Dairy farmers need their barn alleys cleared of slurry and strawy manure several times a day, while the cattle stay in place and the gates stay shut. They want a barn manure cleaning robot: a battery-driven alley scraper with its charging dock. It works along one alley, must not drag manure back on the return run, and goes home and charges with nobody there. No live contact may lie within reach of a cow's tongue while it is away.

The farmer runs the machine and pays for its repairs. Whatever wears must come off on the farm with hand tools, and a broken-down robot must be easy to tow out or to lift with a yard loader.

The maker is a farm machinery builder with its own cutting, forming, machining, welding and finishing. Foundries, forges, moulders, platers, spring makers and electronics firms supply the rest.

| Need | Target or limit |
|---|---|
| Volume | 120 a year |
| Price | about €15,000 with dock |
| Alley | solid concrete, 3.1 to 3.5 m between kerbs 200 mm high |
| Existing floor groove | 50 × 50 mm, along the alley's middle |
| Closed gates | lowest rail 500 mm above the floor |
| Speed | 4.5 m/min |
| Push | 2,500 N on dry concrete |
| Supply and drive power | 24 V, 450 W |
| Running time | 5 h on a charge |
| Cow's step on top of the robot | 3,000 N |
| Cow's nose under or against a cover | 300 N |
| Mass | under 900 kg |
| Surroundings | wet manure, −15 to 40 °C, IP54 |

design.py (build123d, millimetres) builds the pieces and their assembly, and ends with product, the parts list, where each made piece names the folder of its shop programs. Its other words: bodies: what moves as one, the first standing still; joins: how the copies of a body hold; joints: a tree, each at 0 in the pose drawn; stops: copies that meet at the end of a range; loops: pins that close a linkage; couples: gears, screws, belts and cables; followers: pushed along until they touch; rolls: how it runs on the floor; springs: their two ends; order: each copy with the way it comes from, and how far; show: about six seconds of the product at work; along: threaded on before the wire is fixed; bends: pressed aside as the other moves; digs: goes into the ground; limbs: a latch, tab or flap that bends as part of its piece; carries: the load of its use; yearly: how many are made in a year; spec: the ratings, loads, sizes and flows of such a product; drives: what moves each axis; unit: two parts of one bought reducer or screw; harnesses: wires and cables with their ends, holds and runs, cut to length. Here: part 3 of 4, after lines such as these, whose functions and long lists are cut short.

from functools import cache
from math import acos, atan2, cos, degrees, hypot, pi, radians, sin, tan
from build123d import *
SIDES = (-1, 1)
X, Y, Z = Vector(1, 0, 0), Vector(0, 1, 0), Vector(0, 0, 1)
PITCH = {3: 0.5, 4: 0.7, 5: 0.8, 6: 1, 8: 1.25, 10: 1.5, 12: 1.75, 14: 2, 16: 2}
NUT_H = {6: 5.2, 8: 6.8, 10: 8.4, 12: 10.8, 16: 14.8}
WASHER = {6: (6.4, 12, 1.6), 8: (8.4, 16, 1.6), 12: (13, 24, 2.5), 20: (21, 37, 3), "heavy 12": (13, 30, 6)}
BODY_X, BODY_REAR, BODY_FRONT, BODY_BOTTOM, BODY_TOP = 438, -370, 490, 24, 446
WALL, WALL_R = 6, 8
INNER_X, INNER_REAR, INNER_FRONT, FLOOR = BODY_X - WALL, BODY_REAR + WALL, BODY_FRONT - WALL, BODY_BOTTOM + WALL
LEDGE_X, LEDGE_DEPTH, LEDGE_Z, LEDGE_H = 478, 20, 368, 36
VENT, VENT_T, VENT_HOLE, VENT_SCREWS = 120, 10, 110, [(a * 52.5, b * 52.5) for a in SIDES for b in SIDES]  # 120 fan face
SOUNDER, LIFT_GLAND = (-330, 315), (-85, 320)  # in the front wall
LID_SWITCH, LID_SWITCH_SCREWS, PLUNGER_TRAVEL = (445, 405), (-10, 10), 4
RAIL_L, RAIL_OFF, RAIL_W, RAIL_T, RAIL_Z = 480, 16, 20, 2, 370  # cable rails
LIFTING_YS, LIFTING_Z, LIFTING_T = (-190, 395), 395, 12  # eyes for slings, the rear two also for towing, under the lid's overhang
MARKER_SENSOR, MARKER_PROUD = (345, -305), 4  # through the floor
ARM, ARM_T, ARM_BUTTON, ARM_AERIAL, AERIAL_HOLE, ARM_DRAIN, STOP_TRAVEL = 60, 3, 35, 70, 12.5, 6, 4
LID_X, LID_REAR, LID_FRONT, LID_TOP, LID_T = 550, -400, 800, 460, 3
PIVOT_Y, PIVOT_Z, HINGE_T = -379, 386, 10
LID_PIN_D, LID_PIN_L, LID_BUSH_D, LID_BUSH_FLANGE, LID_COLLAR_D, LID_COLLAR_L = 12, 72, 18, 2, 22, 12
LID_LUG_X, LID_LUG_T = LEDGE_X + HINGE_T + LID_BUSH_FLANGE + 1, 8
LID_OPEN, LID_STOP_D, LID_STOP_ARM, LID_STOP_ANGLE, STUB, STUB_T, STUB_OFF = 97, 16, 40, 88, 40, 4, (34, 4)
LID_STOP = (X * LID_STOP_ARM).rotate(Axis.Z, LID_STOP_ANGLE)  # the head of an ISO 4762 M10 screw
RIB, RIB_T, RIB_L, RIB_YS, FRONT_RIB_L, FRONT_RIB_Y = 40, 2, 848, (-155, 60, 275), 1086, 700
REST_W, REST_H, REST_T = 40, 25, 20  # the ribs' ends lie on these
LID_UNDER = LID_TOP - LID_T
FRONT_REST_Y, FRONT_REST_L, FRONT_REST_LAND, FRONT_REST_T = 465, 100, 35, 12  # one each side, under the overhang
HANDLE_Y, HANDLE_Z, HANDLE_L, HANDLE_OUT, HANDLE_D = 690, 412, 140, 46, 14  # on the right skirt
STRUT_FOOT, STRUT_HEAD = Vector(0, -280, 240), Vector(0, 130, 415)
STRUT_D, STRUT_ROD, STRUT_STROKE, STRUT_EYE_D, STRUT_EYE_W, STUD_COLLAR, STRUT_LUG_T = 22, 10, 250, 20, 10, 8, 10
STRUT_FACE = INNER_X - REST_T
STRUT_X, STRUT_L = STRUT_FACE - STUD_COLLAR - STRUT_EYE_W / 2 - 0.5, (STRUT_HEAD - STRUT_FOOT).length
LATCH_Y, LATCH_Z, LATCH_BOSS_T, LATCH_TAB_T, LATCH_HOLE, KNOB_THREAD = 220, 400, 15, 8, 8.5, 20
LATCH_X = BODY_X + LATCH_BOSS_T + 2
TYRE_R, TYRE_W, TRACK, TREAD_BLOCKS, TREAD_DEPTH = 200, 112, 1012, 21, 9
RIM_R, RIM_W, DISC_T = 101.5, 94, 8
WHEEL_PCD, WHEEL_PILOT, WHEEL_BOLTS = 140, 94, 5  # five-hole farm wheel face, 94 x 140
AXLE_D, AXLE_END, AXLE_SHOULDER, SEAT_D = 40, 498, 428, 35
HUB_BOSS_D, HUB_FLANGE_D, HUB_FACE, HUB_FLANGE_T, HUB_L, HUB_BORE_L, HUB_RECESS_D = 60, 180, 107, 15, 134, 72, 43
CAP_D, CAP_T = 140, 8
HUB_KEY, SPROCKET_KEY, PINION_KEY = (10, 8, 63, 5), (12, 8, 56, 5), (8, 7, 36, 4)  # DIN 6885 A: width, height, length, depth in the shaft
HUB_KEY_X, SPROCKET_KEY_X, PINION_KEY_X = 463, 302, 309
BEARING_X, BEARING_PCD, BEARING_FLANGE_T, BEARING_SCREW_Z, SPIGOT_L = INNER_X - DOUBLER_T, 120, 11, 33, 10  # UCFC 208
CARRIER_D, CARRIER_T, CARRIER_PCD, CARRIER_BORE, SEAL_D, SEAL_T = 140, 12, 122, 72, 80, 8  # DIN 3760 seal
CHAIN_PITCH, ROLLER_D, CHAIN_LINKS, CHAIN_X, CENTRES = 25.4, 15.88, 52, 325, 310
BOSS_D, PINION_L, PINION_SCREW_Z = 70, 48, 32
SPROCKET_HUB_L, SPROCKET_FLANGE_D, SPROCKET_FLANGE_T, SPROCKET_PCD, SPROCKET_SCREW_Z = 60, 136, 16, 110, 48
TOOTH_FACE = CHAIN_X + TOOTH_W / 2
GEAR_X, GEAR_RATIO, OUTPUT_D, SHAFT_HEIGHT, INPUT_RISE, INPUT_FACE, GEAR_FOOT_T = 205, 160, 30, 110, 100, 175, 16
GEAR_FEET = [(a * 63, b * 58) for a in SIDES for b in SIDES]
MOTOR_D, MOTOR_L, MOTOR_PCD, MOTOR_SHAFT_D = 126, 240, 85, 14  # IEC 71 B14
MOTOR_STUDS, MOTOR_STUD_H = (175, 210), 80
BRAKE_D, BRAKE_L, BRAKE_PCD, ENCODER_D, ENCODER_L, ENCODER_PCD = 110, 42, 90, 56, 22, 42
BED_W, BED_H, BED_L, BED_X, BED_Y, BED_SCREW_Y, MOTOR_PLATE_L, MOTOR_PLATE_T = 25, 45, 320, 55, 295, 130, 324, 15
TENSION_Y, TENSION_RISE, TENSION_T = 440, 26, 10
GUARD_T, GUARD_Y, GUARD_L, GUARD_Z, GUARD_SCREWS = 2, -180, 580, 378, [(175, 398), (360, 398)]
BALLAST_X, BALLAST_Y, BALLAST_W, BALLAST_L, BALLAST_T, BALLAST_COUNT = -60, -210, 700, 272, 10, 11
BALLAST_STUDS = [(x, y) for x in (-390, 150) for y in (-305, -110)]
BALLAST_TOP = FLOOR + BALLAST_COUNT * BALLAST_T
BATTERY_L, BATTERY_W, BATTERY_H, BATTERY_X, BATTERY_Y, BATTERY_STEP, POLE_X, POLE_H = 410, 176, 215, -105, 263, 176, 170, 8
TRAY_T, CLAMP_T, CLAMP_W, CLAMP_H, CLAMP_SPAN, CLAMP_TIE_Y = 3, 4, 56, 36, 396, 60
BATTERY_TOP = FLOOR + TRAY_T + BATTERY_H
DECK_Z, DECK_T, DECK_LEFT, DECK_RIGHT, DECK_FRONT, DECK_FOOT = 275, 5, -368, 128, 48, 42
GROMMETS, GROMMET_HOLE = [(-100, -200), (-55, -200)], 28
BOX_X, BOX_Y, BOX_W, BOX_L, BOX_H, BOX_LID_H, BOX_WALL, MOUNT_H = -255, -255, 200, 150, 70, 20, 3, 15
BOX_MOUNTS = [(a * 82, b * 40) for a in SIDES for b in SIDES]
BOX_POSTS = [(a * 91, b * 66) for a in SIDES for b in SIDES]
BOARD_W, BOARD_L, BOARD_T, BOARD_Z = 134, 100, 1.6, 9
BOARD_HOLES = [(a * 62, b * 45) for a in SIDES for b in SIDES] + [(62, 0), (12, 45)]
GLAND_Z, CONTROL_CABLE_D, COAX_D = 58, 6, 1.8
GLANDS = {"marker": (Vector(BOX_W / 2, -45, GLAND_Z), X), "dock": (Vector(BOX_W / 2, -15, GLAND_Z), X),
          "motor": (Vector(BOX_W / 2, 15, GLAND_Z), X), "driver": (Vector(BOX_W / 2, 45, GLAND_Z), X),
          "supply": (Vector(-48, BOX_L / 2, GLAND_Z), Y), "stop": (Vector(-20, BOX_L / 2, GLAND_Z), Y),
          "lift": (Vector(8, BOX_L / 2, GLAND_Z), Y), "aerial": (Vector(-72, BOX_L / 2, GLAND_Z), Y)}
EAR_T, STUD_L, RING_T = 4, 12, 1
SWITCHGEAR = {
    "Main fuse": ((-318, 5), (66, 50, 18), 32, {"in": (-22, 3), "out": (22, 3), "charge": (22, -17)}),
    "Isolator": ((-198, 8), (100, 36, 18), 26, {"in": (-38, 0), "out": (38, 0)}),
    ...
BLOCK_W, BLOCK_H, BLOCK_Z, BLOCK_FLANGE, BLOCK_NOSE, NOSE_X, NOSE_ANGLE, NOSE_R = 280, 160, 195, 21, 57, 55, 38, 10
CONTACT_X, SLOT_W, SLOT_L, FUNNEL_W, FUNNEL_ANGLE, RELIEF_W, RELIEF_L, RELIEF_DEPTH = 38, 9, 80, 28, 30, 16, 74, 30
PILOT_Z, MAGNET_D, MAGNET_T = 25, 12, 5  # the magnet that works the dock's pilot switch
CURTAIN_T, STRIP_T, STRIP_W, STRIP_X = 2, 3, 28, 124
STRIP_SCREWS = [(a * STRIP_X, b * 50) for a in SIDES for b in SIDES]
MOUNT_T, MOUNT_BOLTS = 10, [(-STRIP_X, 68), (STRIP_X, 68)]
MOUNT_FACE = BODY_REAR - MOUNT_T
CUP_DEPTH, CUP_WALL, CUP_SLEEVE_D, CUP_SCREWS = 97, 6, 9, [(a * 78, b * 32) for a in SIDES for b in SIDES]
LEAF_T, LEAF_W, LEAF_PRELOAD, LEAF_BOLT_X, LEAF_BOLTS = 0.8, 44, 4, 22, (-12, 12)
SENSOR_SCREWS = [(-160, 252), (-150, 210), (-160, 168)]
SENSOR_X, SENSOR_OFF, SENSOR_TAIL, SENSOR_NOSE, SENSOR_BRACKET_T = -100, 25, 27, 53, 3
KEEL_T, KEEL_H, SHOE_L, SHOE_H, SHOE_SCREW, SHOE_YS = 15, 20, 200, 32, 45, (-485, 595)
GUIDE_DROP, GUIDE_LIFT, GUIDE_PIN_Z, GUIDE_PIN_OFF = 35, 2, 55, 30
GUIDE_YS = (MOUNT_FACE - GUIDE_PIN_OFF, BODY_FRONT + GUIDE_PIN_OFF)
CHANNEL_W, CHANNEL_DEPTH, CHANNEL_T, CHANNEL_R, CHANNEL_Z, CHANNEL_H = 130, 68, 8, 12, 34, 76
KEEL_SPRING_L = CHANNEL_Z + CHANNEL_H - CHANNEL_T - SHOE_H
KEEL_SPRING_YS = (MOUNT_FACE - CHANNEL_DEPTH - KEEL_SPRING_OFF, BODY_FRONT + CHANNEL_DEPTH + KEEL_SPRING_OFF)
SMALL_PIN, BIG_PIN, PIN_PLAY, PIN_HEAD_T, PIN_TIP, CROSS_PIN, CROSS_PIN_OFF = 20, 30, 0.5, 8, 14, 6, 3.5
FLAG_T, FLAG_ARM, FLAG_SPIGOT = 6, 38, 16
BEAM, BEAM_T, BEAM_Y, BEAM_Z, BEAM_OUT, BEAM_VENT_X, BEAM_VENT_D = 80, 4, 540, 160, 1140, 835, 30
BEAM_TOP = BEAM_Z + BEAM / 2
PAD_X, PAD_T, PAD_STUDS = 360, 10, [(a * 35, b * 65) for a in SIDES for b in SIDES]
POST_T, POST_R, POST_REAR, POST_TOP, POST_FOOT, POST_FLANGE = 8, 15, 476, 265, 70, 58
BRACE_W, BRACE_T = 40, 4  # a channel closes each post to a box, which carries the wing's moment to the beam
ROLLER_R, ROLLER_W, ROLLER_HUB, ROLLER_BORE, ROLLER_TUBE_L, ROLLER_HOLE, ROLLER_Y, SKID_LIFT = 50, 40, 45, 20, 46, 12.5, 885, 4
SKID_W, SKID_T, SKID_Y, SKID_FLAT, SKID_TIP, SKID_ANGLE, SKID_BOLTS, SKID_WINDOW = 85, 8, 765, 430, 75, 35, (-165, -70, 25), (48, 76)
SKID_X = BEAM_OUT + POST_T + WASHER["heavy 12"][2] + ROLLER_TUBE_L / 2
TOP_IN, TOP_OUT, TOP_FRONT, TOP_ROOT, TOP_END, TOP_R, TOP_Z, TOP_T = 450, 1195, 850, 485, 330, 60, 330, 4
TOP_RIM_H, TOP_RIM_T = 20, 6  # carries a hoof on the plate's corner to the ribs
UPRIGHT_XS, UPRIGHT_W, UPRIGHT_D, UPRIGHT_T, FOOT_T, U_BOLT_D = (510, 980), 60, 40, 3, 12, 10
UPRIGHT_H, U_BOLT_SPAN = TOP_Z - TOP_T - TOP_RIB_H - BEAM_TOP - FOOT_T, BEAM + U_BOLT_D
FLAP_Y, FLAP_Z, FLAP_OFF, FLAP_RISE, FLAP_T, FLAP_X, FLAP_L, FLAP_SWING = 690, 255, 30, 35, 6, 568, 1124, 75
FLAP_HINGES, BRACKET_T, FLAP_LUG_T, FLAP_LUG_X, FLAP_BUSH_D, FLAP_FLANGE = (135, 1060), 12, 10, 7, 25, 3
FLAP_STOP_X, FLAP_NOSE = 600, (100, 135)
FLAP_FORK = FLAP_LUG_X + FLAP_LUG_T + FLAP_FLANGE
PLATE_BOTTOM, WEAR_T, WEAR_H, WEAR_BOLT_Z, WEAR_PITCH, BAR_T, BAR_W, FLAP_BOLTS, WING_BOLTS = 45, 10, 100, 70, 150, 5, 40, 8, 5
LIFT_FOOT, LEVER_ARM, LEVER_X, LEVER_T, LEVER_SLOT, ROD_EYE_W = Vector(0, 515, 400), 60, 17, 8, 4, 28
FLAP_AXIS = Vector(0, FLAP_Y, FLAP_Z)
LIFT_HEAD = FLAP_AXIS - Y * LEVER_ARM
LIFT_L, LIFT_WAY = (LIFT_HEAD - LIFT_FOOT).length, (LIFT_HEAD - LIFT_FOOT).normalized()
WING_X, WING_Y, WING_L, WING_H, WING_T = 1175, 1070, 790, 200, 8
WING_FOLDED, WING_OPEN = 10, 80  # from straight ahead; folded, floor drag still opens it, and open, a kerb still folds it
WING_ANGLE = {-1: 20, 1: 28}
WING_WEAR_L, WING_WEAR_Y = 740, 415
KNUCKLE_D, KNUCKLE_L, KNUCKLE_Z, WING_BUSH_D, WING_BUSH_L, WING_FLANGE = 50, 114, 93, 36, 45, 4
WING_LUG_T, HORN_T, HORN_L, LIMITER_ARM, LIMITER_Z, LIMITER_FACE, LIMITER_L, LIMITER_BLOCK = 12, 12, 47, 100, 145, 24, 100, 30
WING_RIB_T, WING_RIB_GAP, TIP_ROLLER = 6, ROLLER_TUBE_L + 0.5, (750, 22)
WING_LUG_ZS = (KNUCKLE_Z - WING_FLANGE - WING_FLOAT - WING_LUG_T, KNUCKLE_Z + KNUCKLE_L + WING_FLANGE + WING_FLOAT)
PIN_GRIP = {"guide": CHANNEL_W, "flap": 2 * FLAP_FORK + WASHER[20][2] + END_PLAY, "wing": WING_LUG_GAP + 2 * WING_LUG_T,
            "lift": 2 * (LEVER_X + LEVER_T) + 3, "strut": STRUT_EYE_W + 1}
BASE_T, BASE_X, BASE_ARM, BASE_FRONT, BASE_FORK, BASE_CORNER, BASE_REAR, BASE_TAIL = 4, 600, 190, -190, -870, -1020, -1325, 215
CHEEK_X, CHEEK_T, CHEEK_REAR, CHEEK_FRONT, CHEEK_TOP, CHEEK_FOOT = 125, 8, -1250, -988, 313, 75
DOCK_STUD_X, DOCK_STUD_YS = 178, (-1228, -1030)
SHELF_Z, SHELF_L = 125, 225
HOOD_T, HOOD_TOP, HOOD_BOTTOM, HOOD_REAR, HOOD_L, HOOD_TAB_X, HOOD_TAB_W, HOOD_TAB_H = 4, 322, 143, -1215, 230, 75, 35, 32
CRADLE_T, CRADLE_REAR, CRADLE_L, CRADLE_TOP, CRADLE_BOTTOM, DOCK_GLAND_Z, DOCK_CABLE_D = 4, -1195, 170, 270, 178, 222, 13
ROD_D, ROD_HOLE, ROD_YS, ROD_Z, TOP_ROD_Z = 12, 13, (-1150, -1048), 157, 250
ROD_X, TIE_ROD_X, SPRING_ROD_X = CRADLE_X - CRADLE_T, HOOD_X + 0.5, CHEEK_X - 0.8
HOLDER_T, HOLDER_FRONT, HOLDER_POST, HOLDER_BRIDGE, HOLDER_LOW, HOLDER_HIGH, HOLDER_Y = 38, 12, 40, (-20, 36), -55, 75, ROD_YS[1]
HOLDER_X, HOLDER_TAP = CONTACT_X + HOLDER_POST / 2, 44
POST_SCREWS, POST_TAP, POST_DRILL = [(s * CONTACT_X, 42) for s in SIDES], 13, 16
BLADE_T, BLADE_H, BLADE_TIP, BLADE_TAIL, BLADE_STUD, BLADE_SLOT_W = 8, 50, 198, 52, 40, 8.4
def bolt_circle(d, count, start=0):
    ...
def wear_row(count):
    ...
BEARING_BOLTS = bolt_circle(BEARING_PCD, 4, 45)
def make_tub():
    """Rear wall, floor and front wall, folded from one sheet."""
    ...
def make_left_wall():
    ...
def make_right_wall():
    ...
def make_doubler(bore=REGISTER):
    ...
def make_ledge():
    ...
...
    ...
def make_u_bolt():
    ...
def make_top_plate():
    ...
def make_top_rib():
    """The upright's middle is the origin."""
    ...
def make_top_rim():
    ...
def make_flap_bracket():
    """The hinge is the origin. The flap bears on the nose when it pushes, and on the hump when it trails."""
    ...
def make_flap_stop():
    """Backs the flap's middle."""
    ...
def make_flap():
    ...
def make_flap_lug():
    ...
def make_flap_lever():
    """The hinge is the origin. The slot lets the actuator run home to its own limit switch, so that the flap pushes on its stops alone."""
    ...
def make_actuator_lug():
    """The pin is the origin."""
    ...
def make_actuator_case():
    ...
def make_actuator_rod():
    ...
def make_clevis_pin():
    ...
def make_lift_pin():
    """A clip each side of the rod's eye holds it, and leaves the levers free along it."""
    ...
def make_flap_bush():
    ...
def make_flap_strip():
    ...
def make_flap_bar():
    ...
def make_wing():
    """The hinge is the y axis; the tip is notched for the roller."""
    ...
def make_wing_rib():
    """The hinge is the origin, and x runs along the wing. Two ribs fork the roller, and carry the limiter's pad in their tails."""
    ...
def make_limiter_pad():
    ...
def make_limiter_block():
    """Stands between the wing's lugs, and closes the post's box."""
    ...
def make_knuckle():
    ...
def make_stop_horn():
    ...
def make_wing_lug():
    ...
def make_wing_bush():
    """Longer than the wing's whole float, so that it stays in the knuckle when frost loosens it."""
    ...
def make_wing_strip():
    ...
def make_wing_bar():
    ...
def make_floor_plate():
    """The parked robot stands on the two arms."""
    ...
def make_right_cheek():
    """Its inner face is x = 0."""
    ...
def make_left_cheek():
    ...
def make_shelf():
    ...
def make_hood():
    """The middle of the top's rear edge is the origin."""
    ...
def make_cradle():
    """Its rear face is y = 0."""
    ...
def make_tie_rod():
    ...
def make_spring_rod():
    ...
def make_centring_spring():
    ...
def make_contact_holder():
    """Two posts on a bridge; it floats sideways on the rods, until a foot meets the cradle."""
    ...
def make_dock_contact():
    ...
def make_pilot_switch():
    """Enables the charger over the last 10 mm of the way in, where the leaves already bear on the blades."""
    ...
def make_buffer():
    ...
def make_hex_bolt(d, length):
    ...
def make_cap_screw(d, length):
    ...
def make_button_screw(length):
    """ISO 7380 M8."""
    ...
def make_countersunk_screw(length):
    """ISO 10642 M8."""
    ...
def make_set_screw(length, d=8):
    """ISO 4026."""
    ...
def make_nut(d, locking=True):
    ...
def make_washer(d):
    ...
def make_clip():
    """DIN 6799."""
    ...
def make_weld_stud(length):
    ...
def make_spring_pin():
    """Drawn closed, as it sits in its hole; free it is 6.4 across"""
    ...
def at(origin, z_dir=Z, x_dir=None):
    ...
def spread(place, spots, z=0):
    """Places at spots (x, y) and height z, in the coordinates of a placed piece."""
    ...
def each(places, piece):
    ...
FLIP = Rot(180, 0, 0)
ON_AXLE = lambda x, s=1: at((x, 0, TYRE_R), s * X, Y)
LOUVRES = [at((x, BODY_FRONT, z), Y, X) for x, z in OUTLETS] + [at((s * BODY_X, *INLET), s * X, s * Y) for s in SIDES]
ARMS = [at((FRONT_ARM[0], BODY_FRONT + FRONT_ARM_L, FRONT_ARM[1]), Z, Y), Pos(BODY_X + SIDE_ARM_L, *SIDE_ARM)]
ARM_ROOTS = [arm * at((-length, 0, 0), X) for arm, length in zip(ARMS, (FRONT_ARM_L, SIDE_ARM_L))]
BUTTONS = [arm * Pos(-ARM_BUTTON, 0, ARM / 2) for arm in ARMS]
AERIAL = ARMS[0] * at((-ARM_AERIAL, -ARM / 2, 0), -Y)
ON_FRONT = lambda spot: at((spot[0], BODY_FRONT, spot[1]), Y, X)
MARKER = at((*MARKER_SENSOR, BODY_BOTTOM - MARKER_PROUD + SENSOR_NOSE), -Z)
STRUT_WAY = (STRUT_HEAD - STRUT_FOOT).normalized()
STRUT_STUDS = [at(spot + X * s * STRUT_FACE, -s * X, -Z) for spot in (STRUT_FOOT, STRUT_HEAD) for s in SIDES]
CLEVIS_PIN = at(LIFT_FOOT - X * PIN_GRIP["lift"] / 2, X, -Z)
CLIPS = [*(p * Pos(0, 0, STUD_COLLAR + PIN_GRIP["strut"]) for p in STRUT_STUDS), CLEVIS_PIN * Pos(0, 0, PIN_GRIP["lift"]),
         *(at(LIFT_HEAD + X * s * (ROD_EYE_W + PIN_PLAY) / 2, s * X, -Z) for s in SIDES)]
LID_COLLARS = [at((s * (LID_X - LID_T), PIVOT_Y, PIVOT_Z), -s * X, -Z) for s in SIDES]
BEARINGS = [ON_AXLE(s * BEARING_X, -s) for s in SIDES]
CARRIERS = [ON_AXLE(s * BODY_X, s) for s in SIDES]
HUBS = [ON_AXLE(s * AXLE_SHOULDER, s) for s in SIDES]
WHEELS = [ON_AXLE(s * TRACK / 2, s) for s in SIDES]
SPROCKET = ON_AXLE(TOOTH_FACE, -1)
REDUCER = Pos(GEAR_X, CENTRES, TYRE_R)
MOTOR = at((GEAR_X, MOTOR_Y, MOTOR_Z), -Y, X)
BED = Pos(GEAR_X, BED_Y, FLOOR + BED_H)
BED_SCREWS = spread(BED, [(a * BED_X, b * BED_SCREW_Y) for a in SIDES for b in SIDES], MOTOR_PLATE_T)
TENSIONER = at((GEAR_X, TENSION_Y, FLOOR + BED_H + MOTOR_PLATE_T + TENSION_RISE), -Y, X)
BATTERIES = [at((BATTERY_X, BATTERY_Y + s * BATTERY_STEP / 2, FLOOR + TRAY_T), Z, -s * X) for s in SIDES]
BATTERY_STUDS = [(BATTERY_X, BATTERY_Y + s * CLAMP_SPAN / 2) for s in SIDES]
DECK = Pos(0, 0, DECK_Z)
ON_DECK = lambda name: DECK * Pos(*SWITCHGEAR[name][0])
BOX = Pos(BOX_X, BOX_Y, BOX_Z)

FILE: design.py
SWITCH = at((INNER_X, *LID_SWITCH), -X, -Y)
PLUNGER = SWITCH * PLUNGER_PLANE.location
BLOCK = at((0, MOUNT_FACE, BLOCK_Z), -Y, X)
CUP = at((0, INNER_REAR, BLOCK_Z), Y, X)
LEAVES = [at((0, INNER_REAR + CUP_DEPTH, BLOCK_Z), -Y, s * X) for s in SIDES]
LEAF_SCREWS = [leaf * Pos(LEAF_BOLT_X, y, LEAF_T) for leaf in LEAVES for y in LEAF_BOLTS]
CUP_SEATS = spread(CUP, CUP_SCREWS, CUP_WALL) + [p * Pos(0, 0, -LEAF_T - CUP_WALL) * FLIP for p in LEAF_SCREWS]
ON_CUP_WASHERS = [p * Pos(0, 0, WASHER[6][2]) for p in CUP_SEATS]
SENSOR = at((SENSOR_X, INNER_REAR + SENSOR_OFF, BLOCK_Z), X, Z)
PADS = [at((s * PAD_X, BODY_FRONT, BEAM_Z), Y, -X) for s in SIDES]
PAD_FEET = [place for pad in PADS for place in spread(pad, PAD_STUDS)]
SHOES = [at((s * KEEL_T / 2, y, 0), s * X, s * Y) for y in SHOE_YS for s in SIDES]
SPRING_SEATS = [at((0, y, SHOE_H + KEEL_SPRING_L), Z, s * X) for s, y in zip(SIDES, KEEL_SPRING_YS)]
SKIDS = [at((s * SKID_X, SKID_Y, SKID_LIFT), -Z, -X) for s in SIDES]
SKID_SCREWS = [skid * Pos(0, y) for skid in SKIDS for y in SKID_BOLTS]
UPRIGHTS = [Pos(s * x, BEAM_Y, BEAM_TOP) for s in SIDES for x in UPRIGHT_XS]
FLAP_PIVOTS = [at((s * x, FLAP_Y, FLAP_Z), X, Y) for s in SIDES for x in FLAP_HINGES]
FLAPS = [at((s * FLAP_X, FLAP_Y + FLAP_OFF, 0), Y, -X) for s in SIDES]
FLAP_SCREWS = [flap * Pos(x, WEAR_BOLT_Z) for flap in FLAPS for x in wear_row(FLAP_BOLTS)]
ACTUATOR = at(LIFT_FOOT, LIFT_WAY, X)
WINGS = {s: Pos(s * WING_X, WING_Y) * Rot(0, 0, -s * WING_ANGLE[s]) for s in SIDES}
WING_FACES = [WINGS[s] * at((-s * WING_T / 2, WING_WEAR_Y, 0), -s * X, -s * Y) for s in SIDES]
WING_SCREWS = [face * Pos(x, WEAR_BOLT_Z) for face in WING_FACES for x in wear_row(WING_BOLTS)]
HORNS = [WINGS[s] * Rot(0, 0, s * (90 + WING_FOLDED)) * at((0, KNUCKLE_D / 2, LIMITER_Z), X, Y) for s in SIDES]
WING_RIBS = [WINGS[s] * at((0, 0, LIMITER_Z + up * (WING_RIB_GAP + WING_RIB_T) / 2), -s * Z, Y) for s in SIDES for up in SIDES]
SKID_ROLLERS = [at((s * SKID_X, ROLLER_Y, ROLLER_R), -s * X, Y) for s in SIDES]
TIP_ROLLERS = [WINGS[s] * Pos(s * TIP_ROLLER[1], TIP_ROLLER[0], LIMITER_Z) for s in SIDES]
# each roller, and how far from its middle its bolt's head and its nut bear
ROLLER_GRIPS = [(p, SKID_X - BEAM_OUT, ROLLER_TUBE_L / 2 + WASHER["heavy 12"][2]) for p in SKID_ROLLERS]
ROLLER_GRIPS += [(p, WING_RIB_GAP / 2 + WING_RIB_T, WING_RIB_GAP / 2 + WING_RIB_T) for p in TIP_ROLLERS]
LIMITERS = [at((s * BEAM_OUT, WING_Y - LIMITER_ARM, LIMITER_Z), -s * X, Y) for s in SIDES]
PINS = {"guide": [at((-s * CHANNEL_W / 2, y, GUIDE_PIN_Z), -s * X, Z) for s, y in zip(SIDES, GUIDE_YS)],
        "flap": [at((s * (x - FLAP_FORK), FLAP_Y, FLAP_Z), -s * X, Z) for s in SIDES for x in FLAP_HINGES],
        "wing": [Pos(s * WING_X, WING_Y, WING_LUG_ZS[1] + WING_LUG_T) * Rot(0, 0, -90) for s in SIDES]}
HOLDER = at((0, HOLDER_Y, BLOCK_Z), Y, -X)
PILOT = HOLDER * Pos(0, PILOT_Z, HOLDER_FRONT)
POST_SEATS = [p * FLIP for p in spread(HOLDER, POST_SCREWS, HOLDER_FRONT - HOLDER_T)]
ROD_ENDS = [at((s * TIE_ROD_X, y, ROD_Z), s * X) for s in SIDES for y in ROD_YS]
BLADE_STUDS = [at((s * (CONTACT_X + BLADE_T / 2), HOLDER_Y - BLADE_STUD, BLOCK_Z), s * X) for s in SIDES]
POLES = {(k + 1, sign): battery * Pos(-sign * POLE_X, 0, BATTERY_H + POLE_H) for k, battery in enumerate(BATTERIES) for sign in SIDES}
# the faces on which the M6 ring terminals lie
RING_SEATS = {(name, which): ON_DECK(name) * Pos(*spot, size[2]) for name, (_, size, _, studs) in SWITCHGEAR.items() for which, spot in studs.items()}
RING_SEATS |= {("Motor stator", which): MOTOR * at((0, MOTOR_STUD_H, z), Y) for which, z in zip(("A1", "A2"), MOTOR_STUDS)}
RING_SEATS |= {("Leaf nut", k): ON_CUP_WASHERS[3 + k] * Pos(0, 0, NUT_H[6]) for k in (1, 4)}
BLADE_SEATS = [p * Pos(0, 0, -BLADE_T - NUT_H[6]) * FLIP for p in BLADE_STUDS]

if __name__ == "__main__":
    assembly = Compound(children=[
        Location() * make_tub(),  # Tub-1
        at((-BODY_X, 0, 0), X, Y) * make_left_wall(),  # Left wall-1
        at((INNER_X, 0, 0), X, Y) * make_right_wall(),  # Right wall-1
        *each([ON_AXLE(s * INNER_X, -s) for s in SIDES], make_doubler()),  # Doubler
        Pos(0, BODY_REAR, LEDGE_Z) * make_ledge(),  # Ledge-1
        *each([at((s * BODY_X, PIVOT_Y + STUB_OFF[0], PIVOT_Z + STUB_OFF[1]), s * X, Y) for s in SIDES], make_hinge_stub()),  # Hinge stub
        *each([at((x, PIVOT_Y, PIVOT_Z), X, Y) for x in (-LEDGE_X - HINGE_T, LEDGE_X)], make_hinge_lug()),  # Hinge lug
        *each([at((s * (LEDGE_X + HINGE_T), PIVOT_Y + LID_STOP.X, PIVOT_Z + LID_STOP.Y), s * X) for s in SIDES], make_cap_screw(10, 12)),  # Lid stop
        *each([at((s * BODY_X, LATCH_Y, LATCH_Z), s * X, Y) for s in SIDES], make_latch_boss()),  # Latch boss
        *each([at((s * (INNER_X - REST_T / 2), y, LID_UNDER - RIB - REST_H / 2), Y, Z) for s in SIDES for y in RIB_YS], make_lid_rest()),  # Lid rest
        *each([at((s * BODY_X, FRONT_REST_Y, LID_UNDER), -s * Y, s * X) for s in SIDES], make_front_rest()),  # Front rest
        *each([p * Pos(0, 0, -REST_T) for p in STRUT_STUDS[:2]], make_strut_boss()),  # Strut boss
        *each([at((s * BODY_X, y, LIFTING_Z), -s * Y, s * X) for s in SIDES for y in LIFTING_YS], make_lifting_eye()),  # Lifting eye
        *each([Pos(120, INNER_REAR, RAIL_Z), at((-INNER_X, 175, RAIL_Z), Z, -Y), at((0, INNER_FRONT, RAIL_Z), Z, -X)], make_cable_rail()),  # Cable rail
        ARMS[0] * make_front_arm(),  # Front arm-1
        ARMS[1] * make_side_arm(),  # Side arm-1
        *each([arm * at((0, 0, 0), X, Y) for arm in ARMS], make_arm_plug()),  # Arm plug
        *each(ARM_ROOTS, make_grommet(WALL)),  # Wall grommet
        Pos(0, 0, BODY_TOP) * make_gasket(),  # Gasket-1
        *each(LOUVRES, make_vent()),  # Vent
        *each([p for v in LOUVRES for p in spread(v, VENT_SCREWS, VENT_T)], make_cap_screw(4, 16)),  # Vent screw

        Pos(0, 0, LID_TOP) * make_lid(),  # Lid-1
        *each([at((0, y, LID_UNDER - RIB / 2), X, Y) for y in RIB_YS], make_lid_rib()),  # Lid rib
        at((0, FRONT_RIB_Y, LID_UNDER - RIB / 2), X, Y) * make_front_rib(),  # Front rib-1
        at((LID_X, HANDLE_Y, HANDLE_Z), X, Y) * make_lid_handle(),  # Lid handle-1
        *each([at(STRUT_HEAD + X * x, X, Y) for x in (-STRUT_FACE - STRUT_LUG_T, STRUT_FACE)], make_strut_lug()),  # Strut lug
        *each(STRUT_STUDS, make_strut_stud()),  # Strut stud
        *each([at(STRUT_HEAD + X * s * STRUT_X, -STRUT_WAY, X) for s in SIDES], make_gas_spring_tube()),  # Gas spring tube
        *each([at(STRUT_FOOT + X * s * STRUT_X, STRUT_WAY, X) for s in SIDES], make_gas_spring_rod()),  # Gas spring rod
        *each(CLIPS, make_clip()),  # Clip
        *each([at((x, LATCH_Y, LATCH_Z), X, Y) for x in (-LATCH_X - LATCH_TAB_T, LATCH_X)], make_latch_tab()),  # Latch tab
        *each([at((s * (LATCH_X + LATCH_TAB_T), LATCH_Y, LATCH_Z), s * X) for s in SIDES], make_star_knob()),  # Star knob
        *each([at((s * (LEDGE_X + HINGE_T), PIVOT_Y, PIVOT_Z), s * X) for s in SIDES], make_lid_bush()),  # Lid bush
        *each([at((x, PIVOT_Y, PIVOT_Z), X, Y) for x in (-LID_LUG_X - LID_LUG_T, LID_LUG_X)], make_lid_lug()),  # Lid lug
        *each([at((s * LID_X, PIVOT_Y, PIVOT_Z), s * X) for s in SIDES], make_lid_pin()),  # Lid pin
        *each(LID_COLLARS, make_lid_collar()),  # Lid collar
        *each([p * at((LID_PIN_D / 2 + 8, 0, LID_COLLAR_L / 2), X) for p in LID_COLLARS], make_set_screw(8, 6)),  # Lid screw

        ON_AXLE(0) * make_axle(),  # Axle-1
        *each(BEARINGS, make_bearing_housing()),  # Bearing housing
        *each(BEARINGS, make_bearing_insert()),  # Bearing insert
        *each([p for b in BEARINGS for p in spread(b, BEARING_BOLTS, BEARING_FLANGE_T)], make_hex_bolt(12, 25)),  # Bearing bolt

        *each([b * at((AXLE_D / 2 + 8, 0, BEARING_SCREW_Z), X) for b in BEARINGS], make_set_screw(8)),  # Collar screw
        *each(CARRIERS, make_seal_carrier()),  # Seal carrier
        *each([c * Pos(0, 0, CARRIER_T - SEAL_T) for c in CARRIERS], make_shaft_seal()),  # Shaft seal
        *each([p for c in CARRIERS for p in spread(c, bolt_circle(CARRIER_PCD, 4), CARRIER_T)], make_cap_screw(6, 30)),  # Carrier screw
        *each([at((s * HUB_KEY_X, SEAT_D / 2 - HUB_KEY[3], TYRE_R), Y, X) for s in SIDES], make_key(HUB_KEY)),  # Hub key
        *each(HUBS, make_hub()),  # Hub
        *each([c * Pos(0, 0, -2) for c in CARRIERS], make_seal_sleeve()),  # Seal sleeve
        *each([h * Pos(0, 0, HUB_FACE - HUB_FLANGE_T) for h in HUBS], make_hub_flange()),  # Hub flange
        *each(WHEELS, make_rim()),  # Wheel rim
        *each(WHEELS, make_tyre()),  # Tyre
        *each([p for h in HUBS for p in spread(h, bolt_circle(WHEEL_PCD, WHEEL_BOLTS), HUB_FACE + DISC_T)], make_hex_bolt(14, 25)),  # Wheel bolt with thread lock
        *each([h * Pos(0, 0, HUB_L) for h in HUBS], make_hub_cap()),  # Hub cap
        *each([h * Pos(0, 0, HUB_L + CAP_T) for h in HUBS], make_hex_bolt(16, 100)),  # Axle bolt

        at((SPROCKET_KEY_X, AXLE_D / 2 - SPROCKET_KEY[3], TYRE_R), Y, X) * make_key(SPROCKET_KEY),  # Sprocket key-1
        SPROCKET * make_sprocket(),  # Sprocket-1
        SPROCKET * make_sprocket_hub(),  # Sprocket hub-1
        *each([p * FLIP for p in spread(SPROCKET, bolt_circle(SPROCKET_PCD, 6))], make_hex_bolt(10, 30)),  # Sprocket bolt
        Pos(TOOTH_FACE - SPROCKET_SCREW_Z, 0, TYRE_R + AXLE_D / 2 + 16) * make_set_screw(16),  # Set screw-1
        Pos(TOOTH_FACE - PINION_SCREW_Z, CENTRES, TYRE_R + OUTPUT_D / 2 + 16) * make_set_screw(16),  # Set screw-2
        Pos(0, CENTRES) * SPROCKET * make_drive_sprocket(),  # Drive sprocket-1
        at((PINION_KEY_X, CENTRES + OUTPUT_D / 2 - PINION_KEY[3], TYRE_R), Y, X) * make_key(PINION_KEY),  # Output key-1
        ON_AXLE(CHAIN_X) * make_chain(),  # Chain-1
        Pos(INNER_X, GUARD_Y, GUARD_Z) * make_chain_guard(),  # Chain guard-1
        *each([at((INNER_X - GUARD_T, y, z), -X) for y, z in GUARD_SCREWS], make_cap_screw(6, 8)),  # Guard screw

        *each(spread(BED, [(s * BED_X, 0) for s in SIDES]), make_bed_rail()),  # Bed rail
        BED * make_motor_plate(),  # Motor plate-1
        *each(BED_SCREWS, make_washer(12)),  # Bed washer
        *each([p * Pos(0, 0, WASHER[12][2]) for p in BED_SCREWS], make_hex_bolt(12, 35)),  # Bed bolt
        TENSIONER * Pos(0, 0, -TENSION_T) * make_tension_lug(),  # Tension lug-1
        TENSIONER * Pos(0, 0, TENSION_Y - INNER_FRONT) * make_weld_stud(65),  # Tension stud-1
        TENSIONER * make_washer(12),  # Tension washer-1
        TENSIONER * Pos(0, 0, WASHER[12][2]) * make_nut(12),  # Tension nut-1
        REDUCER * make_reducer_case(),  # Reducer case-1
        REDUCER * at((0, 0, 0), X, Y) * make_reducer_output(),  # Reducer output-1
        REDUCER * INPUT_PLANE.location * make_reducer_input(),  # Reducer input-1
        *each(spread(REDUCER, GEAR_FEET, GEAR_FOOT_T - SHAFT_HEIGHT), make_hex_bolt(10, 30)),  # Reducer bolt
        MOTOR * make_motor_stator(),  # Motor stator-1
        MOTOR * make_motor_rotor(),  # Motor rotor-1
        *each([p * FLIP for p in spread(MOTOR, bolt_circle(MOTOR_PCD, 4, 45), -10)], make_hex_bolt(6, 20)),  # Motor bolt
        MOTOR * Pos(0, 0, MOTOR_L) * make_brake(),  # Brake-1
        *each(spread(MOTOR, bolt_circle(BRAKE_PCD, 3, 90), MOTOR_L + BRAKE_L), make_cap_screw(5, 50)),  # Brake screw
        MOTOR * Pos(0, 0, MOTOR_L + BRAKE_L) * make_encoder(),  # Encoder-1
        *each(spread(MOTOR, bolt_circle(ENCODER_PCD, 2, 90), MOTOR_L + BRAKE_L + ENCODER_L), make_cap_screw(4, 30)),  # Encoder screw

        *each([Pos(x, y, FLOOR) for x, y in BALLAST_STUDS], make_weld_stud(135)),  # Ballast stud
        *each([Pos(BALLAST_X, BALLAST_Y, FLOOR + k * BALLAST_T) for k in range(BALLAST_COUNT)], make_ballast_plate()),  # Ballast plate
        Pos(BATTERY_X, BATTERY_Y, FLOOR) * make_battery_tray(),  # Battery tray-1
        *each([Pos(x, y, FLOOR) for x, y in BATTERY_STUDS], make_weld_stud(245)),  # Battery stud
        *each(BATTERIES, make_battery()),  # Battery
        Pos(BATTERY_X, BATTERY_Y, BATTERY_TOP) * make_battery_clamp(),  # Battery clamp-1
        *each([Pos(x, y, BALLAST_TOP + DECK_T) for x, y in BALLAST_STUDS], make_nut(12)),  # Ballast nut
        *each([Pos(x, y, BATTERY_TOP + CLAMP_T) for x, y in BATTERY_STUDS], make_nut(12)),  # Clamp nut

        DECK * make_deck(),  # Deck-1
        *each(spread(DECK, GROMMETS), make_grommet(DECK_T)),  # Grommet
        ON_DECK("Main fuse") * make_switchgear("Main fuse"),  # Main fuse-1
        ON_DECK("Isolator") * make_switchgear("Isolator"),  # Isolator-1
        ON_DECK("Fuse block") * make_switchgear("Fuse block"),  # Fuse block-1
        ON_DECK("Contactor") * make_switchgear("Contactor"),  # Contactor-1
        ON_DECK("Motor driver") * make_switchgear("Motor driver"),  # Motor driver-1
        ON_DECK("Charge diode") * make_switchgear("Charge diode"),  # Charge diode-1
        ON_DECK("Minus bar") * make_switchgear("Minus bar"),  # Minus bar-1
        *each(spread(DECK, SWITCHGEAR_SCREWS, EAR_T), make_cap_screw(5, 10)),  # Deck screw
        *each([p * Pos(0, 0, RING_T) for p in RING_SEATS.values()], make_nut(6, False)),  # Stud nut
        *each([p * Pos(0, 0, RING_T) for p in POLES.values()], make_nut(8, False)),  # Pole nut
        *each(spread(BOX, BOX_MOUNTS, -MOUNT_H), make_rubber_mount()),  # Rubber mount
        BOX * make_control_box(),  # Control box-1
        *each(spread(BOX, BOX_MOUNTS, BOX_WALL), make_cap_screw(5, 8)),  # Box screw
        BOX * Pos(0, 0, BOARD_Z) * make_controller_board(),  # Controller board-1
        *each(spread(BOX, BOARD_HOLES, BOARD_Z + BOARD_T), make_cap_screw(3, 8)),  # Board screw
        *each([BOX * at(*place) for name, place in GLANDS.items() if name != "aerial"], make_gland(12, CONTROL_CABLE_D)),  # Box gland
        BOX * at(*GLANDS["aerial"]) * make_gland(12, COAX_D),  # Aerial gland-1
        *each([BOX * at(spot - out * BOX_WALL, -out) for spot, out in GLANDS.values()], make_panel_nut(12)),  # Gland nut
        BOX * Pos(0, 0, BOX_H + BOX_LID_H) * FLIP * make_box_cover(),  # Box cover-1
        *each(spread(BOX, BOX_POSTS, BOX_H + BOX_LID_H), make_cap_screw(4, 30)),  # Cover screw
        AERIAL * make_aerial(),  # Aerial-1
        AERIAL * Pos(0, 0, -ARM_T) * FLIP * make_panel_nut(12),  # Aerial nut-1
        *each(BUTTONS, make_stop_switch()),  # Emergency stop switch
        *each(BUTTONS, make_stop_button()),  # Emergency stop button
        *each([p * Pos(0, 0, -ARM_T) * FLIP for p in BUTTONS], make_panel_nut(22)),  # Stop nut
        ON_FRONT(SOUNDER) * make_sounder(),  # Sounder-1
        ON_FRONT(SOUNDER) * Pos(0, 0, -WALL) * FLIP * make_panel_nut(22),  # Sounder nut-1
        ON_FRONT(LIFT_GLAND) * make_gland(12, CONTROL_CABLE_D),  # Lift gland-1
        MARKER * make_dock_sensor(),  # Marker sensor-1
        SWITCH * make_lid_switch(),  # Lid switch-1
        PLUNGER * make_lid_switch_plunger(),  # Lid switch plunger-1
        *each(spread(SWITCH, [(x, 0) for x in LID_SWITCH_SCREWS], 24), make_cap_screw(4, 30)),  # Switch screw

        BLOCK * Pos(0, 0, -MOUNT_T) * make_mount_plate(),  # Mount plate-1
        *each([at((x, MOUNT_FACE, z), -Y) for x, z in MOUNT_BOLTS], make_hex_bolt(10, 30)),  # Mount bolt
        *each([at((x, INNER_REAR, z), Y) for x, z in MOUNT_BOLTS], make_nut(10)),  # Mount nut
        BLOCK * make_contact_block(),  # Contact block-1
        BLOCK * Pos(0, PILOT_Z, BLOCK_NOSE - MAGNET_T) * make_magnet(),  # Pilot magnet-1
        BLOCK * make_curtain(),  # Curtain-1
        *each(spread(BLOCK, [(s * STRIP_X, 0) for s in SIDES], BLOCK_FLANGE + CURTAIN_T), make_curtain_strip()),  # Curtain strip
        *each(spread(BLOCK, STRIP_SCREWS, BLOCK_FLANGE + CURTAIN_T + STRIP_T), make_hex_bolt(8, 35)),  # Block bolt
        CUP * make_cup_gasket(),  # Cup gasket-1
        CUP * make_contact_cup(),  # Contact cup-1
        *each(CUP_SEATS, make_cup_sleeve()),  # Cup sleeve
        *each(CUP_SEATS, make_washer(6)),  # Cup washer
        *each(ON_CUP_WASHERS[:4], make_hex_bolt(6, 20)),  # Cup bolt
        *each(LEAVES, make_contact_leaf()),  # Contact leaf
        *each(LEAF_SCREWS, make_cap_screw(6, 25)),  # Leaf screw
        *each(ON_CUP_WASHERS[4:], make_nut(6, False)),  # Leaf nut
        Pos(SENSOR_X, INNER_REAR, BLOCK_Z) * make_sensor_bracket(),  # Sensor bracket-1
        *each([at((x, BODY_REAR, z), -Y) for x, z in SENSOR_SCREWS], make_button_screw(20)),  # Bracket screw
        *each([at((x, INNER_REAR + SENSOR_BRACKET_T, z), Y) for x, z in SENSOR_SCREWS], make_nut(8)),  # Bracket nut
        SENSOR * make_dock_sensor(),  # Dock sensor-1
        *each([SENSOR, SENSOR * Pos(0, 0, -SENSOR_BRACKET_T) * FLIP, Pos(*MARKER_SENSOR, FLOOR)], make_panel_nut(18)),  # Sensor nut

        *each([at((0, MOUNT_FACE, CHANNEL_Z), Z, -X), Pos(0, BODY_FRONT, CHANNEL_Z)], make_guide_channel()),  # Guide channel
        *each(SPRING_SEATS, make_spring_seat()),  # Spring seat
        *each([p * FLIP for p in SPRING_SEATS], make_cap_screw(12, 12)),  # Seat screw
        *each([Pos(0, y, SHOE_H) for y in KEEL_SPRING_YS], make_keel_spring()),  # Keel spring
        at((-KEEL_T / 2, 0, 0), X, Y) * make_keel(),  # Keel-1
        *each(SHOES, make_guide_shoe()),  # Guide shoe
        *each([p * Pos(SHOE_SCREW, SHOE_H / 2, KEEL_T) for p in SHOES], make_countersunk_screw(40)),  # Shoe screw
        *each([at((s * (CHANNEL_W / 2 - CHANNEL_T - 0.5), y, GUIDE_PIN_Z), -s * X) for y in GUIDE_YS for s in SIDES], make_guide_spacer()),  # Guide spacer
        *each(PINS["guide"], make_guide_pin()),  # Guide pin
        *each(PINS["flap"], make_flap_pin()),  # Flap pin
        *each(PINS["wing"], make_wing_pin()),  # Wing pin
        *each(PINS["guide"] + PINS["wing"], make_pin_flag()),  # Pin flag
        *each([p * Pos(FLAG_ARM, 0, FLAG_T) for p in PINS["guide"] + PINS["wing"]], make_hex_bolt(8, 16)),  # Flag bolt
        *each([p * Pos(0, 0, -PIN_GRIP["flap"]) for p in PINS["flap"]], make_washer(20)),  # Pin washer
        *each([p * at((0, 0, -PIN_GRIP["flap"] - CROSS_PIN_OFF), X) for p in PINS["flap"]], make_spring_pin()),  # Spring pin

        *each(PADS, make_beam_pad()),  # Beam pad
        *each(PAD_FEET, make_weld_stud(40)),  # Pad stud
        *each([p * Pos(0, 0, PAD_T) for p in PAD_FEET], make_washer("heavy 12")),  # Pad washer
        *each([p * Pos(0, 0, PAD_T + WASHER["heavy 12"][2]) for p in PAD_FEET], make_nut(12)),  # Pad nut
        Pos(0, BEAM_Y, BEAM_Z) * make_beam(),  # Beam-1
        *each([Pos(s * BEAM_VENT_X, BEAM_Y, BEAM_TOP) for s in SIDES], make_beam_plug()),  # Beam plug
        Pos(-BEAM_OUT, 0, 0) * make_left_post(),  # Left post-1
        Pos(BEAM_OUT, 0, 0) * make_right_post(),  # Right post-1
        *each([at((s * (BEAM_OUT + POST_T), WING_Y - LIMITER_ARM - LIMITER_BLOCK / 2, BEAM_Z), s * Z, s * X) for s in SIDES], make_post_brace()),  # Post brace
        *each(SKID_ROLLERS + TIP_ROLLERS, make_roller()),  # Roller
        *each(SKID_ROLLERS + TIP_ROLLERS, make_roller_tube()),  # Roller tube
        *each([p * at((0, 0, s * ROLLER_TUBE_L / 2), s * Z) for p in SKID_ROLLERS for s in SIDES], make_washer("heavy 12")),  # Roller washer
        *each([p * Pos(0, 0, head) for p, head, _ in ROLLER_GRIPS], make_hex_bolt(12, 90)),  # Roller bolt
        *each([p * Pos(0, 0, -nut) * FLIP for p, _, nut in ROLLER_GRIPS], make_nut(12)),  # Roller nut
        *each(SKIDS, make_skid()),  # Skid
        *each(SKID_SCREWS, make_countersunk_screw(30)),  # Skid screw
        *each([p * Pos(0, 0, -SKID_T - POST_T) * FLIP for p in SKID_SCREWS], make_nut(8)),  # Skid nut
        *each(UPRIGHTS, make_upright_foot()),  # Upright foot
        *each([p * Pos(0, 0, FOOT_T) for p in UPRIGHTS], make_upright()),  # Upright
        *each([p * Pos(0, 0, FOOT_T + UPRIGHT_H) for p in UPRIGHTS], make_top_rib()),  # Top rib
        *each([p * Pos(0, 0, -BEAM / 2) for p in UPRIGHTS], make_u_bolt()),  # U bolt
        *each([p * Pos(0, s * U_BOLT_SPAN / 2, FOOT_T) for p in UPRIGHTS for s in SIDES], make_nut(10)),  # U bolt nut
        *each([at((s * TOP_IN, TOP_FRONT, TOP_Z - TOP_T / 2), s * Z, s * X) for s in SIDES], make_top_plate()),  # Top plate
        *each([at((s * TOP_IN, TOP_FRONT, TOP_Z - TOP_T - TOP_RIM_H / 2), s * Z, s * X) for s in SIDES], make_top_rim()),  # Top rim

        *each(FLAP_PIVOTS, make_flap_bracket()),  # Flap bracket
        *each([at((s * FLAP_STOP_X, 0, 0), X, Y) for s in SIDES], make_flap_stop()),  # Flap stop
        *each(FLAPS, make_flap()),  # Flap
        *each([p * Pos(0, 0, s * (FLAP_LUG_X + FLAP_LUG_T / 2)) for p in FLAP_PIVOTS for s in SIDES], make_flap_lug()),  # Flap lug
        *each([p * at((0, 0, s * (FLAP_LUG_X + FLAP_LUG_T)), s * Z) for p in FLAP_PIVOTS for s in SIDES], make_flap_bush()),  # Flap bush
        *each([p * Pos(0, 0, FLAP_T) for p in FLAPS], make_flap_strip()),  # Flap strip
        *each([p * Pos(0, 0, FLAP_T + WEAR_T) for p in FLAPS], make_flap_bar()),  # Flap bar
        *each([p * Pos(0, 0, FLAP_T + WEAR_T + BAR_T) for p in FLAP_SCREWS], make_hex_bolt(10, 35)),  # Flap bolt
        *each([p * FLIP for p in FLAP_SCREWS], make_nut(10)),  # Flap nut
        *each([at(FLAP_AXIS + X * s * (LEVER_X + LEVER_T / 2), X, Y) for s in SIDES], make_flap_lever()),  # Flap lever
        *each([at(LIFT_FOOT + X * s * (PIN_GRIP["lift"] - PIN_PLAY - LEVER_T) / 2, X, Y) for s in SIDES], make_actuator_lug()),  # Actuator lug
        ACTUATOR * make_actuator_case(),  # Actuator case-1
        at(LIFT_HEAD, -LIFT_WAY, X) * make_actuator_rod(),  # Actuator rod-1
        CLEVIS_PIN * make_clevis_pin(),  # Clevis pin-1
        at(LIFT_HEAD, X) * make_lift_pin(),  # Lift pin-1

        *each([at((s * WING_X, WING_Y, z + WING_LUG_T / 2), s * Z, s * X) for s in SIDES for z in WING_LUG_ZS], make_wing_lug()),  # Wing lug
        *each([WINGS[s] * at((0, 0, 0), X, Y) for s in SIDES], make_wing()),  # Wing
        *each([WINGS[s] * Pos(0, 0, KNUCKLE_Z) for s in SIDES], make_knuckle()),  # Knuckle
        *each(HORNS, make_stop_horn()),  # Stop horn
        *each(WING_RIBS, make_wing_rib()),  # Wing rib
        *each([WINGS[s] * Rot(0, 0, s * WING_OPEN) * at((s * LIMITER_FACE, -LIMITER_ARM, LIMITER_Z), s * X, Y) for s in SIDES], make_limiter_pad()),  # Limiter pad
        *each([Pos(s * (BEAM_OUT + POST_T + BRACE_W / 2), WING_Y - LIMITER_ARM, WING_LUG_ZS[0] + WING_LUG_T) for s in SIDES], make_limiter_block()),  # Limiter block
        *each([WINGS[s] * at((0, 0, KNUCKLE_Z + (1 + up) * KNUCKLE_L / 2), up * Z) for s in SIDES for up in SIDES], make_wing_bush()),  # Wing bush
        *each(WING_FACES, make_wing_strip()),  # Wing strip
        *each([p * Pos(0, 0, WEAR_T) for p in WING_FACES], make_wing_bar()),  # Wing bar
        *each([p * Pos(0, 0, WEAR_T + BAR_T) for p in WING_SCREWS], make_hex_bolt(10, 35)),  # Strip bolt
        *each([p * Pos(0, 0, -WING_T) * FLIP for p in WING_SCREWS], make_nut(10)),  # Strip nut
        *each([p * Pos(0, 0, BEAM_OUT + LIMITER_L - WING_X - LIMITER_FACE) for p in LIMITERS], make_hex_bolt(16, LIMITER_L)),  # Limiter screw
        *each(LIMITERS, make_nut(16, False)),  # Limiter nut

        Location() * make_floor_plate(),  # Floor plate-1
        *each([Pos(s * DOCK_STUD_X, y, BASE_T) for s in SIDES for y in DOCK_STUD_YS], make_weld_stud(35)),  # Dock stud
        *each([Pos(s * DOCK_STUD_X, y, BASE_T + CHEEK_T) for s in SIDES for y in DOCK_STUD_YS], make_washer("heavy 12")),  # Dock washer
        *each([Pos(s * DOCK_STUD_X, y, BASE_T + CHEEK_T + WASHER["heavy 12"][2]) for s in SIDES for y in DOCK_STUD_YS], make_nut(12)),  # Dock nut
        Pos(-CHEEK_X, 0, 0) * make_left_cheek(),  # Left cheek-1
        Pos(CHEEK_X, 0, 0) * make_right_cheek(),  # Right cheek-1
        Pos(0, CHEEK_REAR, SHELF_Z) * make_shelf(),  # Shelf-1
        Pos(0, HOOD_REAR, HOOD_TOP) * make_hood(),  # Hood-1
        Pos(0, CRADLE_REAR, 0) * make_cradle(),  # Cradle-1
        at((0, CRADLE_REAR, DOCK_GLAND_Z), -Y) * make_gland(20, DOCK_CABLE_D),  # Dock gland-1
        *each([at((0, y, ROD_Z), X) for y in ROD_YS], make_tie_rod()),  # Tie rod
        *each(ROD_ENDS, make_washer(8)),  # Hood washer
        *each([p * Pos(0, 0, WASHER[8][2]) for p in ROD_ENDS], make_hex_bolt(8, 16)),  # Hood bolt
        at((0, HOLDER_Y, TOP_ROD_Z), X) * make_spring_rod(),  # Spring rod-1
        *each([at((s * ROD_X, HOLDER_Y, TOP_ROD_Z), -s * X) for s in SIDES], make_centring_spring()),  # Centring spring
        HOLDER * make_contact_holder(),  # Contact holder-1
        HOLDER * Pos(0, 0, HOLDER_FRONT) * make_buffer(),  # Buffer-1
        PILOT * make_pilot_switch(),  # Pilot switch-1
        PILOT * make_nut(8, False),  # Pilot nut-1
        *each(POST_SEATS, make_washer(6)),  # Post washer
        *each([p * Pos(0, 0, WASHER[6][2]) for p in POST_SEATS], make_hex_bolt(6, 12)),  # Post screw
        *each([at((s * CONTACT_X, HOLDER_Y, BLOCK_Z), X, Y) for s in SIDES], make_dock_contact()),  # Dock contact

        *each([at((s * HOLDER_X, HOLDER_Y, BLOCK_Z), s * X) for s in SIDES], make_cap_screw(6, 40)),  # Holder screw
        *each(BLADE_STUDS, make_cap_screw(6, 25)),  # Terminal screw
        *each([p * Pos(0, 0, -BLADE_T) * FLIP for p in BLADE_STUDS], make_nut(6, False)),  # Terminal nut
        *each([p * Pos(0, 0, RING_T) for p in BLADE_SEATS], make_nut(6, False)),  # Lug nut
    ])


# ---------------------------------------------------------------- parts list

STEEL, S355, STAINLESS, ACETAL, WEAR_STEEL = "mild steel S235", "structural steel S355", "stainless steel 304", "acetal (POM)", "wear steel 450 HB"
RED, GALVANISED, BLACK, GREY = "#e62a30 paint", "zinc steel", "black plastic", "grey plastic"
MADE = [
    (S355, RED, "Tub, Left wall, Right wall, Lid, Lid rib, Front rib, Front rest"),
    (STEEL, RED, "Doubler, Ledge, Hinge stub, Hinge lug, Latch boss, Cable rail, Lid lug, Latch tab, Lid rest, Strut boss, Strut lug, "
                 "Lifting eye, Side arm, Front arm, Actuator lug, Spring seat, "
                 "Bed rail, Battery tray, Mount plate, Guide channel, Floor plate, Left cheek, Right cheek, Shelf, Hood, Cradle"),
    (STEEL, GALVANISED, "Hub cap, Chain guard, Motor plate, Battery clamp, Deck, Sensor bracket, Beam pad, Tension lug, Upright, "
                        "Flap bracket, Flap stop, Flap lug, Flap lever, Flap bar, Stop horn, Wing bar"),
    (S355, GALVANISED, "Beam, Left post, Right post, Post brace, Upright foot, Top rib, Flap, Keel, Wing, Wing rib, Wing lug, Limiter pad, "
                       "Limiter block, Knuckle, Hub, Hub flange, Top plate, Top rim, Guide spacer"),
    (STEEL, "dark grey paint", "Ballast plate"),
    (WEAR_STEEL, "dark grey paint", "Guide shoe, Skid"),
    ("alloy steel 42CrMo4", "steel", "Axle"),
    ("steel C45", "blackened steel", "Sprocket, Sprocket hub, Drive sprocket"),
    ("duplex stainless steel 1.4462", "stainless steel", "Wing pin"),
    (STAINLESS, "stainless steel", "Lid pin, Seal carrier, Curtain strip, Guide pin, Flap pin, Tie rod, Spring rod, "
                                   "Pin flag, Centring spring, Keel spring"),
    (ACETAL, BLACK, "Lid bush, Flap bush, Wing bush"),
    (ACETAL, GREY, "Contact block, Contact holder"),
    ("PA12", BLACK, "Contact cup"),
    ("rubber EPDM", "#78828c rubber", "Curtain"),
    ("rubber EPDM", "black rubber", "Cup gasket"),
    ("rubber NR", "black rubber", "Flap strip, Wing strip"),
    ("phosphor bronze", "nickel", "Contact leaf, Dock contact"),
    ("FR4", "green", "Controller board"),
]
STANDARD = {
    "ISO4017 M6x12": "Post screw", "ISO4017 M6x20": "Motor bolt, Cup bolt", "ISO4017 M8x16": "Flag bolt, Hood bolt", "ISO4017 M8x35": "Block bolt",
    "ISO4017 M10x30": "Reducer bolt, Sprocket bolt, Mount bolt", "ISO4017 M10x35": "Flap bolt, Strip bolt", "ISO4017 M12x25": "Bearing bolt",
    "ISO4017 M12x35": "Bed bolt", "ISO4017 M12x90": "Roller bolt", "ISO4017 M14x25": "Wheel bolt with thread lock",
    "ISO4017 M16x100": "Axle bolt, Limiter screw", "ISO4762 M12x12": "Seat screw", "DIN6799 8": "Clip", "MAGNET 12x5": "Pilot magnet",
    "ISO4762 M3x8": "Board screw", "ISO4762 M4x16": "Vent screw", "ISO4762 M4x30": "Encoder screw, Cover screw, Switch screw",
    "ISO4762 M5x8": "Box screw", "ISO4762 M5x10": "Deck screw", "ISO4762 M5x50": "Brake screw", "ISO4762 M6x8": "Guard screw",
    "ISO4762 M6x25": "Leaf screw, Terminal screw", "ISO4762 M6x30": "Carrier screw", "ISO4762 M6x40": "Holder screw",
    "ISO4762 M10x12": "Lid stop", "ISO7380 M8x20": "Bracket screw", "ISO10642 M8x30": "Skid screw", "ISO10642 M8x40": "Shoe screw",
    "ISO4026 M6x8": "Lid screw", "ISO4026 M8x8": "Collar screw", "ISO4026 M8x16": "Set screw",
    "ISO4032 M6": "Leaf nut, Terminal nut, Stud nut, Lug nut", "ISO4032 M8": "Pole nut, Pilot nut", "ISO4032 M16": "Limiter nut",
    "ISO7040 M8": "Bracket nut, Skid nut", "ISO7040 M10": "Mount nut, U bolt nut, Flap nut, Strip nut",
    "ISO7040 M12": "Ballast nut, Clamp nut, Pad nut, Dock nut, Tension nut, Roller nut",
    "ISO7089 M6": "Cup washer, Post washer", "ISO7089 M8": "Hood washer", "ISO7089 M12": "Bed washer, Tension washer", "ISO7089 M20": "Pin washer",
}


def thread(d, start, end, male=False, pitch=None):
    return {"male": male, "d": d, "pitch": pitch or PITCH[d], "from": list(start), "to": list(end)}


def threads(d, spots, z0, z1, male=False, pitch=None):
    return [thread(d, (x, y, z0), (x, y, z1), male, pitch) for x, y in spots]


def stud(d, z0, z1, pitch=None):
    return threads(d, [(0, 0)], z0, z1, True, pitch)


def bought(name, material, finish, grams, tapped=()):
    return {"bought": name, "material": material, "finish": finish, "grams": grams, "threads": list(tapped)}


BEARING_NAME = "sealed piloted flange bearing unit UCFC 208"
WHEEL_NAME = "solid rubber wheel 4.00-8 on a five-hole steel rim"
REDUCER_NAME = "helical-worm reducer 160:1, 300 N m, foot mounted, IEC 71 B14 input"
MOTOR_NAME = "permanent-magnet DC motor 24 V 450 W 1500 rpm, IEC 71 B14, with suppression capacitors"
BOX_NAME = "polycarbonate enclosure IP66 200 x 150 x 90 with seal and vent, drilled to order"
STOP_NAME = "emergency stop button 22 mm, latching, 1 NC 24 V 6 A, IP69K"
SWITCH_NAME = "spring-return plunger limit switch, 1 NO 24 V 6 A, IP67"
STRUT_NAME = "stainless gas spring 10/22, 550 N, 678 long, stroke 250, damped both ways, with 10 mm eyes"
ACTUATOR_NAME = "linear actuator 24 V 1.5 A, 1500 N, 5 mm/s, stroke 75, self-locking, with limit switches, IP69K"
ROLLER_NAME = "polyamide wheel 100 x 40, 350 kg, plain bearing on a stainless axle tube 20 x 12"
BOUGHT = {
    "Gasket": bought("push-on EPDM edge seal with a hollow bulb 16 high, joined to a frame", "rubber EPDM", "black rubber", 700),
    "Vent": bought("louvred vent 120 x 120 with filter mat, IP54", "PA6", BLACK, 70),
    "Star knob": bought("star knob screw DIN 6336, 40 x M8x20", STAINLESS, BLACK, 38, stud(8, 0, -KNOB_THREAD)),
    "Lid handle": bought("weld-on bow handle 140 x 14", STEEL, RED, 260),
    "Gas spring tube": bought(STRUT_NAME, STAINLESS, "stainless steel", 290),
    "Gas spring rod": bought(STRUT_NAME, STAINLESS, "stainless steel", 240),
    "Strut stud": bought("gas spring eye stud 10 mm, M8, grooved for a clip", STAINLESS, "stainless steel", 28, stud(8, 0, -STRUT_LUG_T)),
    "Arm plug": bought("ribbed end plug for 60 x 60 x 3 tube", "LDPE", BLACK, 22),
    "Beam plug": bought("ribbed plug for a 30 mm hole", "LDPE", GREY, 12),
    "Roller": bought(ROLLER_NAME, "PA6", BLACK, 210),
    "Roller tube": bought(ROLLER_NAME, STAINLESS, "stainless steel", 70),
    "Actuator case": bought(ACTUATOR_NAME, "aluminium 6063-T6", "aluminium", 850),
    "Actuator rod": bought(ACTUATOR_NAME, STAINLESS, "stainless steel", 200),
    "Clevis pin": bought("clevis pin 10 x 57, grooved for a clip", STAINLESS, "stainless steel", 42),
    "Lift pin": bought("pivot pin 10 x 60, grooved for two clips", STAINLESS, "stainless steel", 37),
    "Lid collar": bought("shaft collar DIN 705 A 12x22x12", STAINLESS, "stainless steel", 24,
                         [thread(6, (LID_COLLAR_D / 2, 0, LID_COLLAR_L / 2), (LID_PIN_D / 2, 0, LID_COLLAR_L / 2))]),
    "Bearing housing": bought(BEARING_NAME, "cast iron", "dark green paint", 1500),
    "Bearing insert": bought(BEARING_NAME, "bearing steel 100Cr6", "steel", 400,
                             [thread(8, (26.5, 0, BEARING_SCREW_Z), (AXLE_D / 2, 0, BEARING_SCREW_Z))]),
    "Shaft seal": bought("double-lip shaft seal DIN 3760 AS 60x80x8", "rubber NBR", "black rubber", 20),
    "Seal sleeve": bought("thin-walled shaft wear sleeve 60 x 20", STAINLESS, "stainless steel", 9),
    "Hub key": bought("parallel key DIN 6885 A 10x8x63", "steel C45", "steel", 38),
    "Sprocket key": bought("parallel key DIN 6885 A 12x8x56", "steel C45", "steel", 40),
    "Output key": bought("parallel key DIN 6885 A 8x7x36", "steel C45", "steel", 15),
    "Wheel rim": bought(WHEEL_NAME, STEEL, "grey paint", 3600),
    "Tyre": bought(WHEEL_NAME, "rubber NR", "#3c3e42 rubber", 11500),
    "Chain": bought("roller chain ISO 606 16B-1, 25.4 pitch, 52 links", "steel C45", "blackened steel", 3600),
    "Reducer case": bought(REDUCER_NAME, "cast iron", "#46607a paint", 15000),
    "Reducer output": bought(REDUCER_NAME, "steel C45", "steel", 3500),
    "Reducer input": bought(REDUCER_NAME, "case-hardening steel 16MnCr5", "steel", 1500),
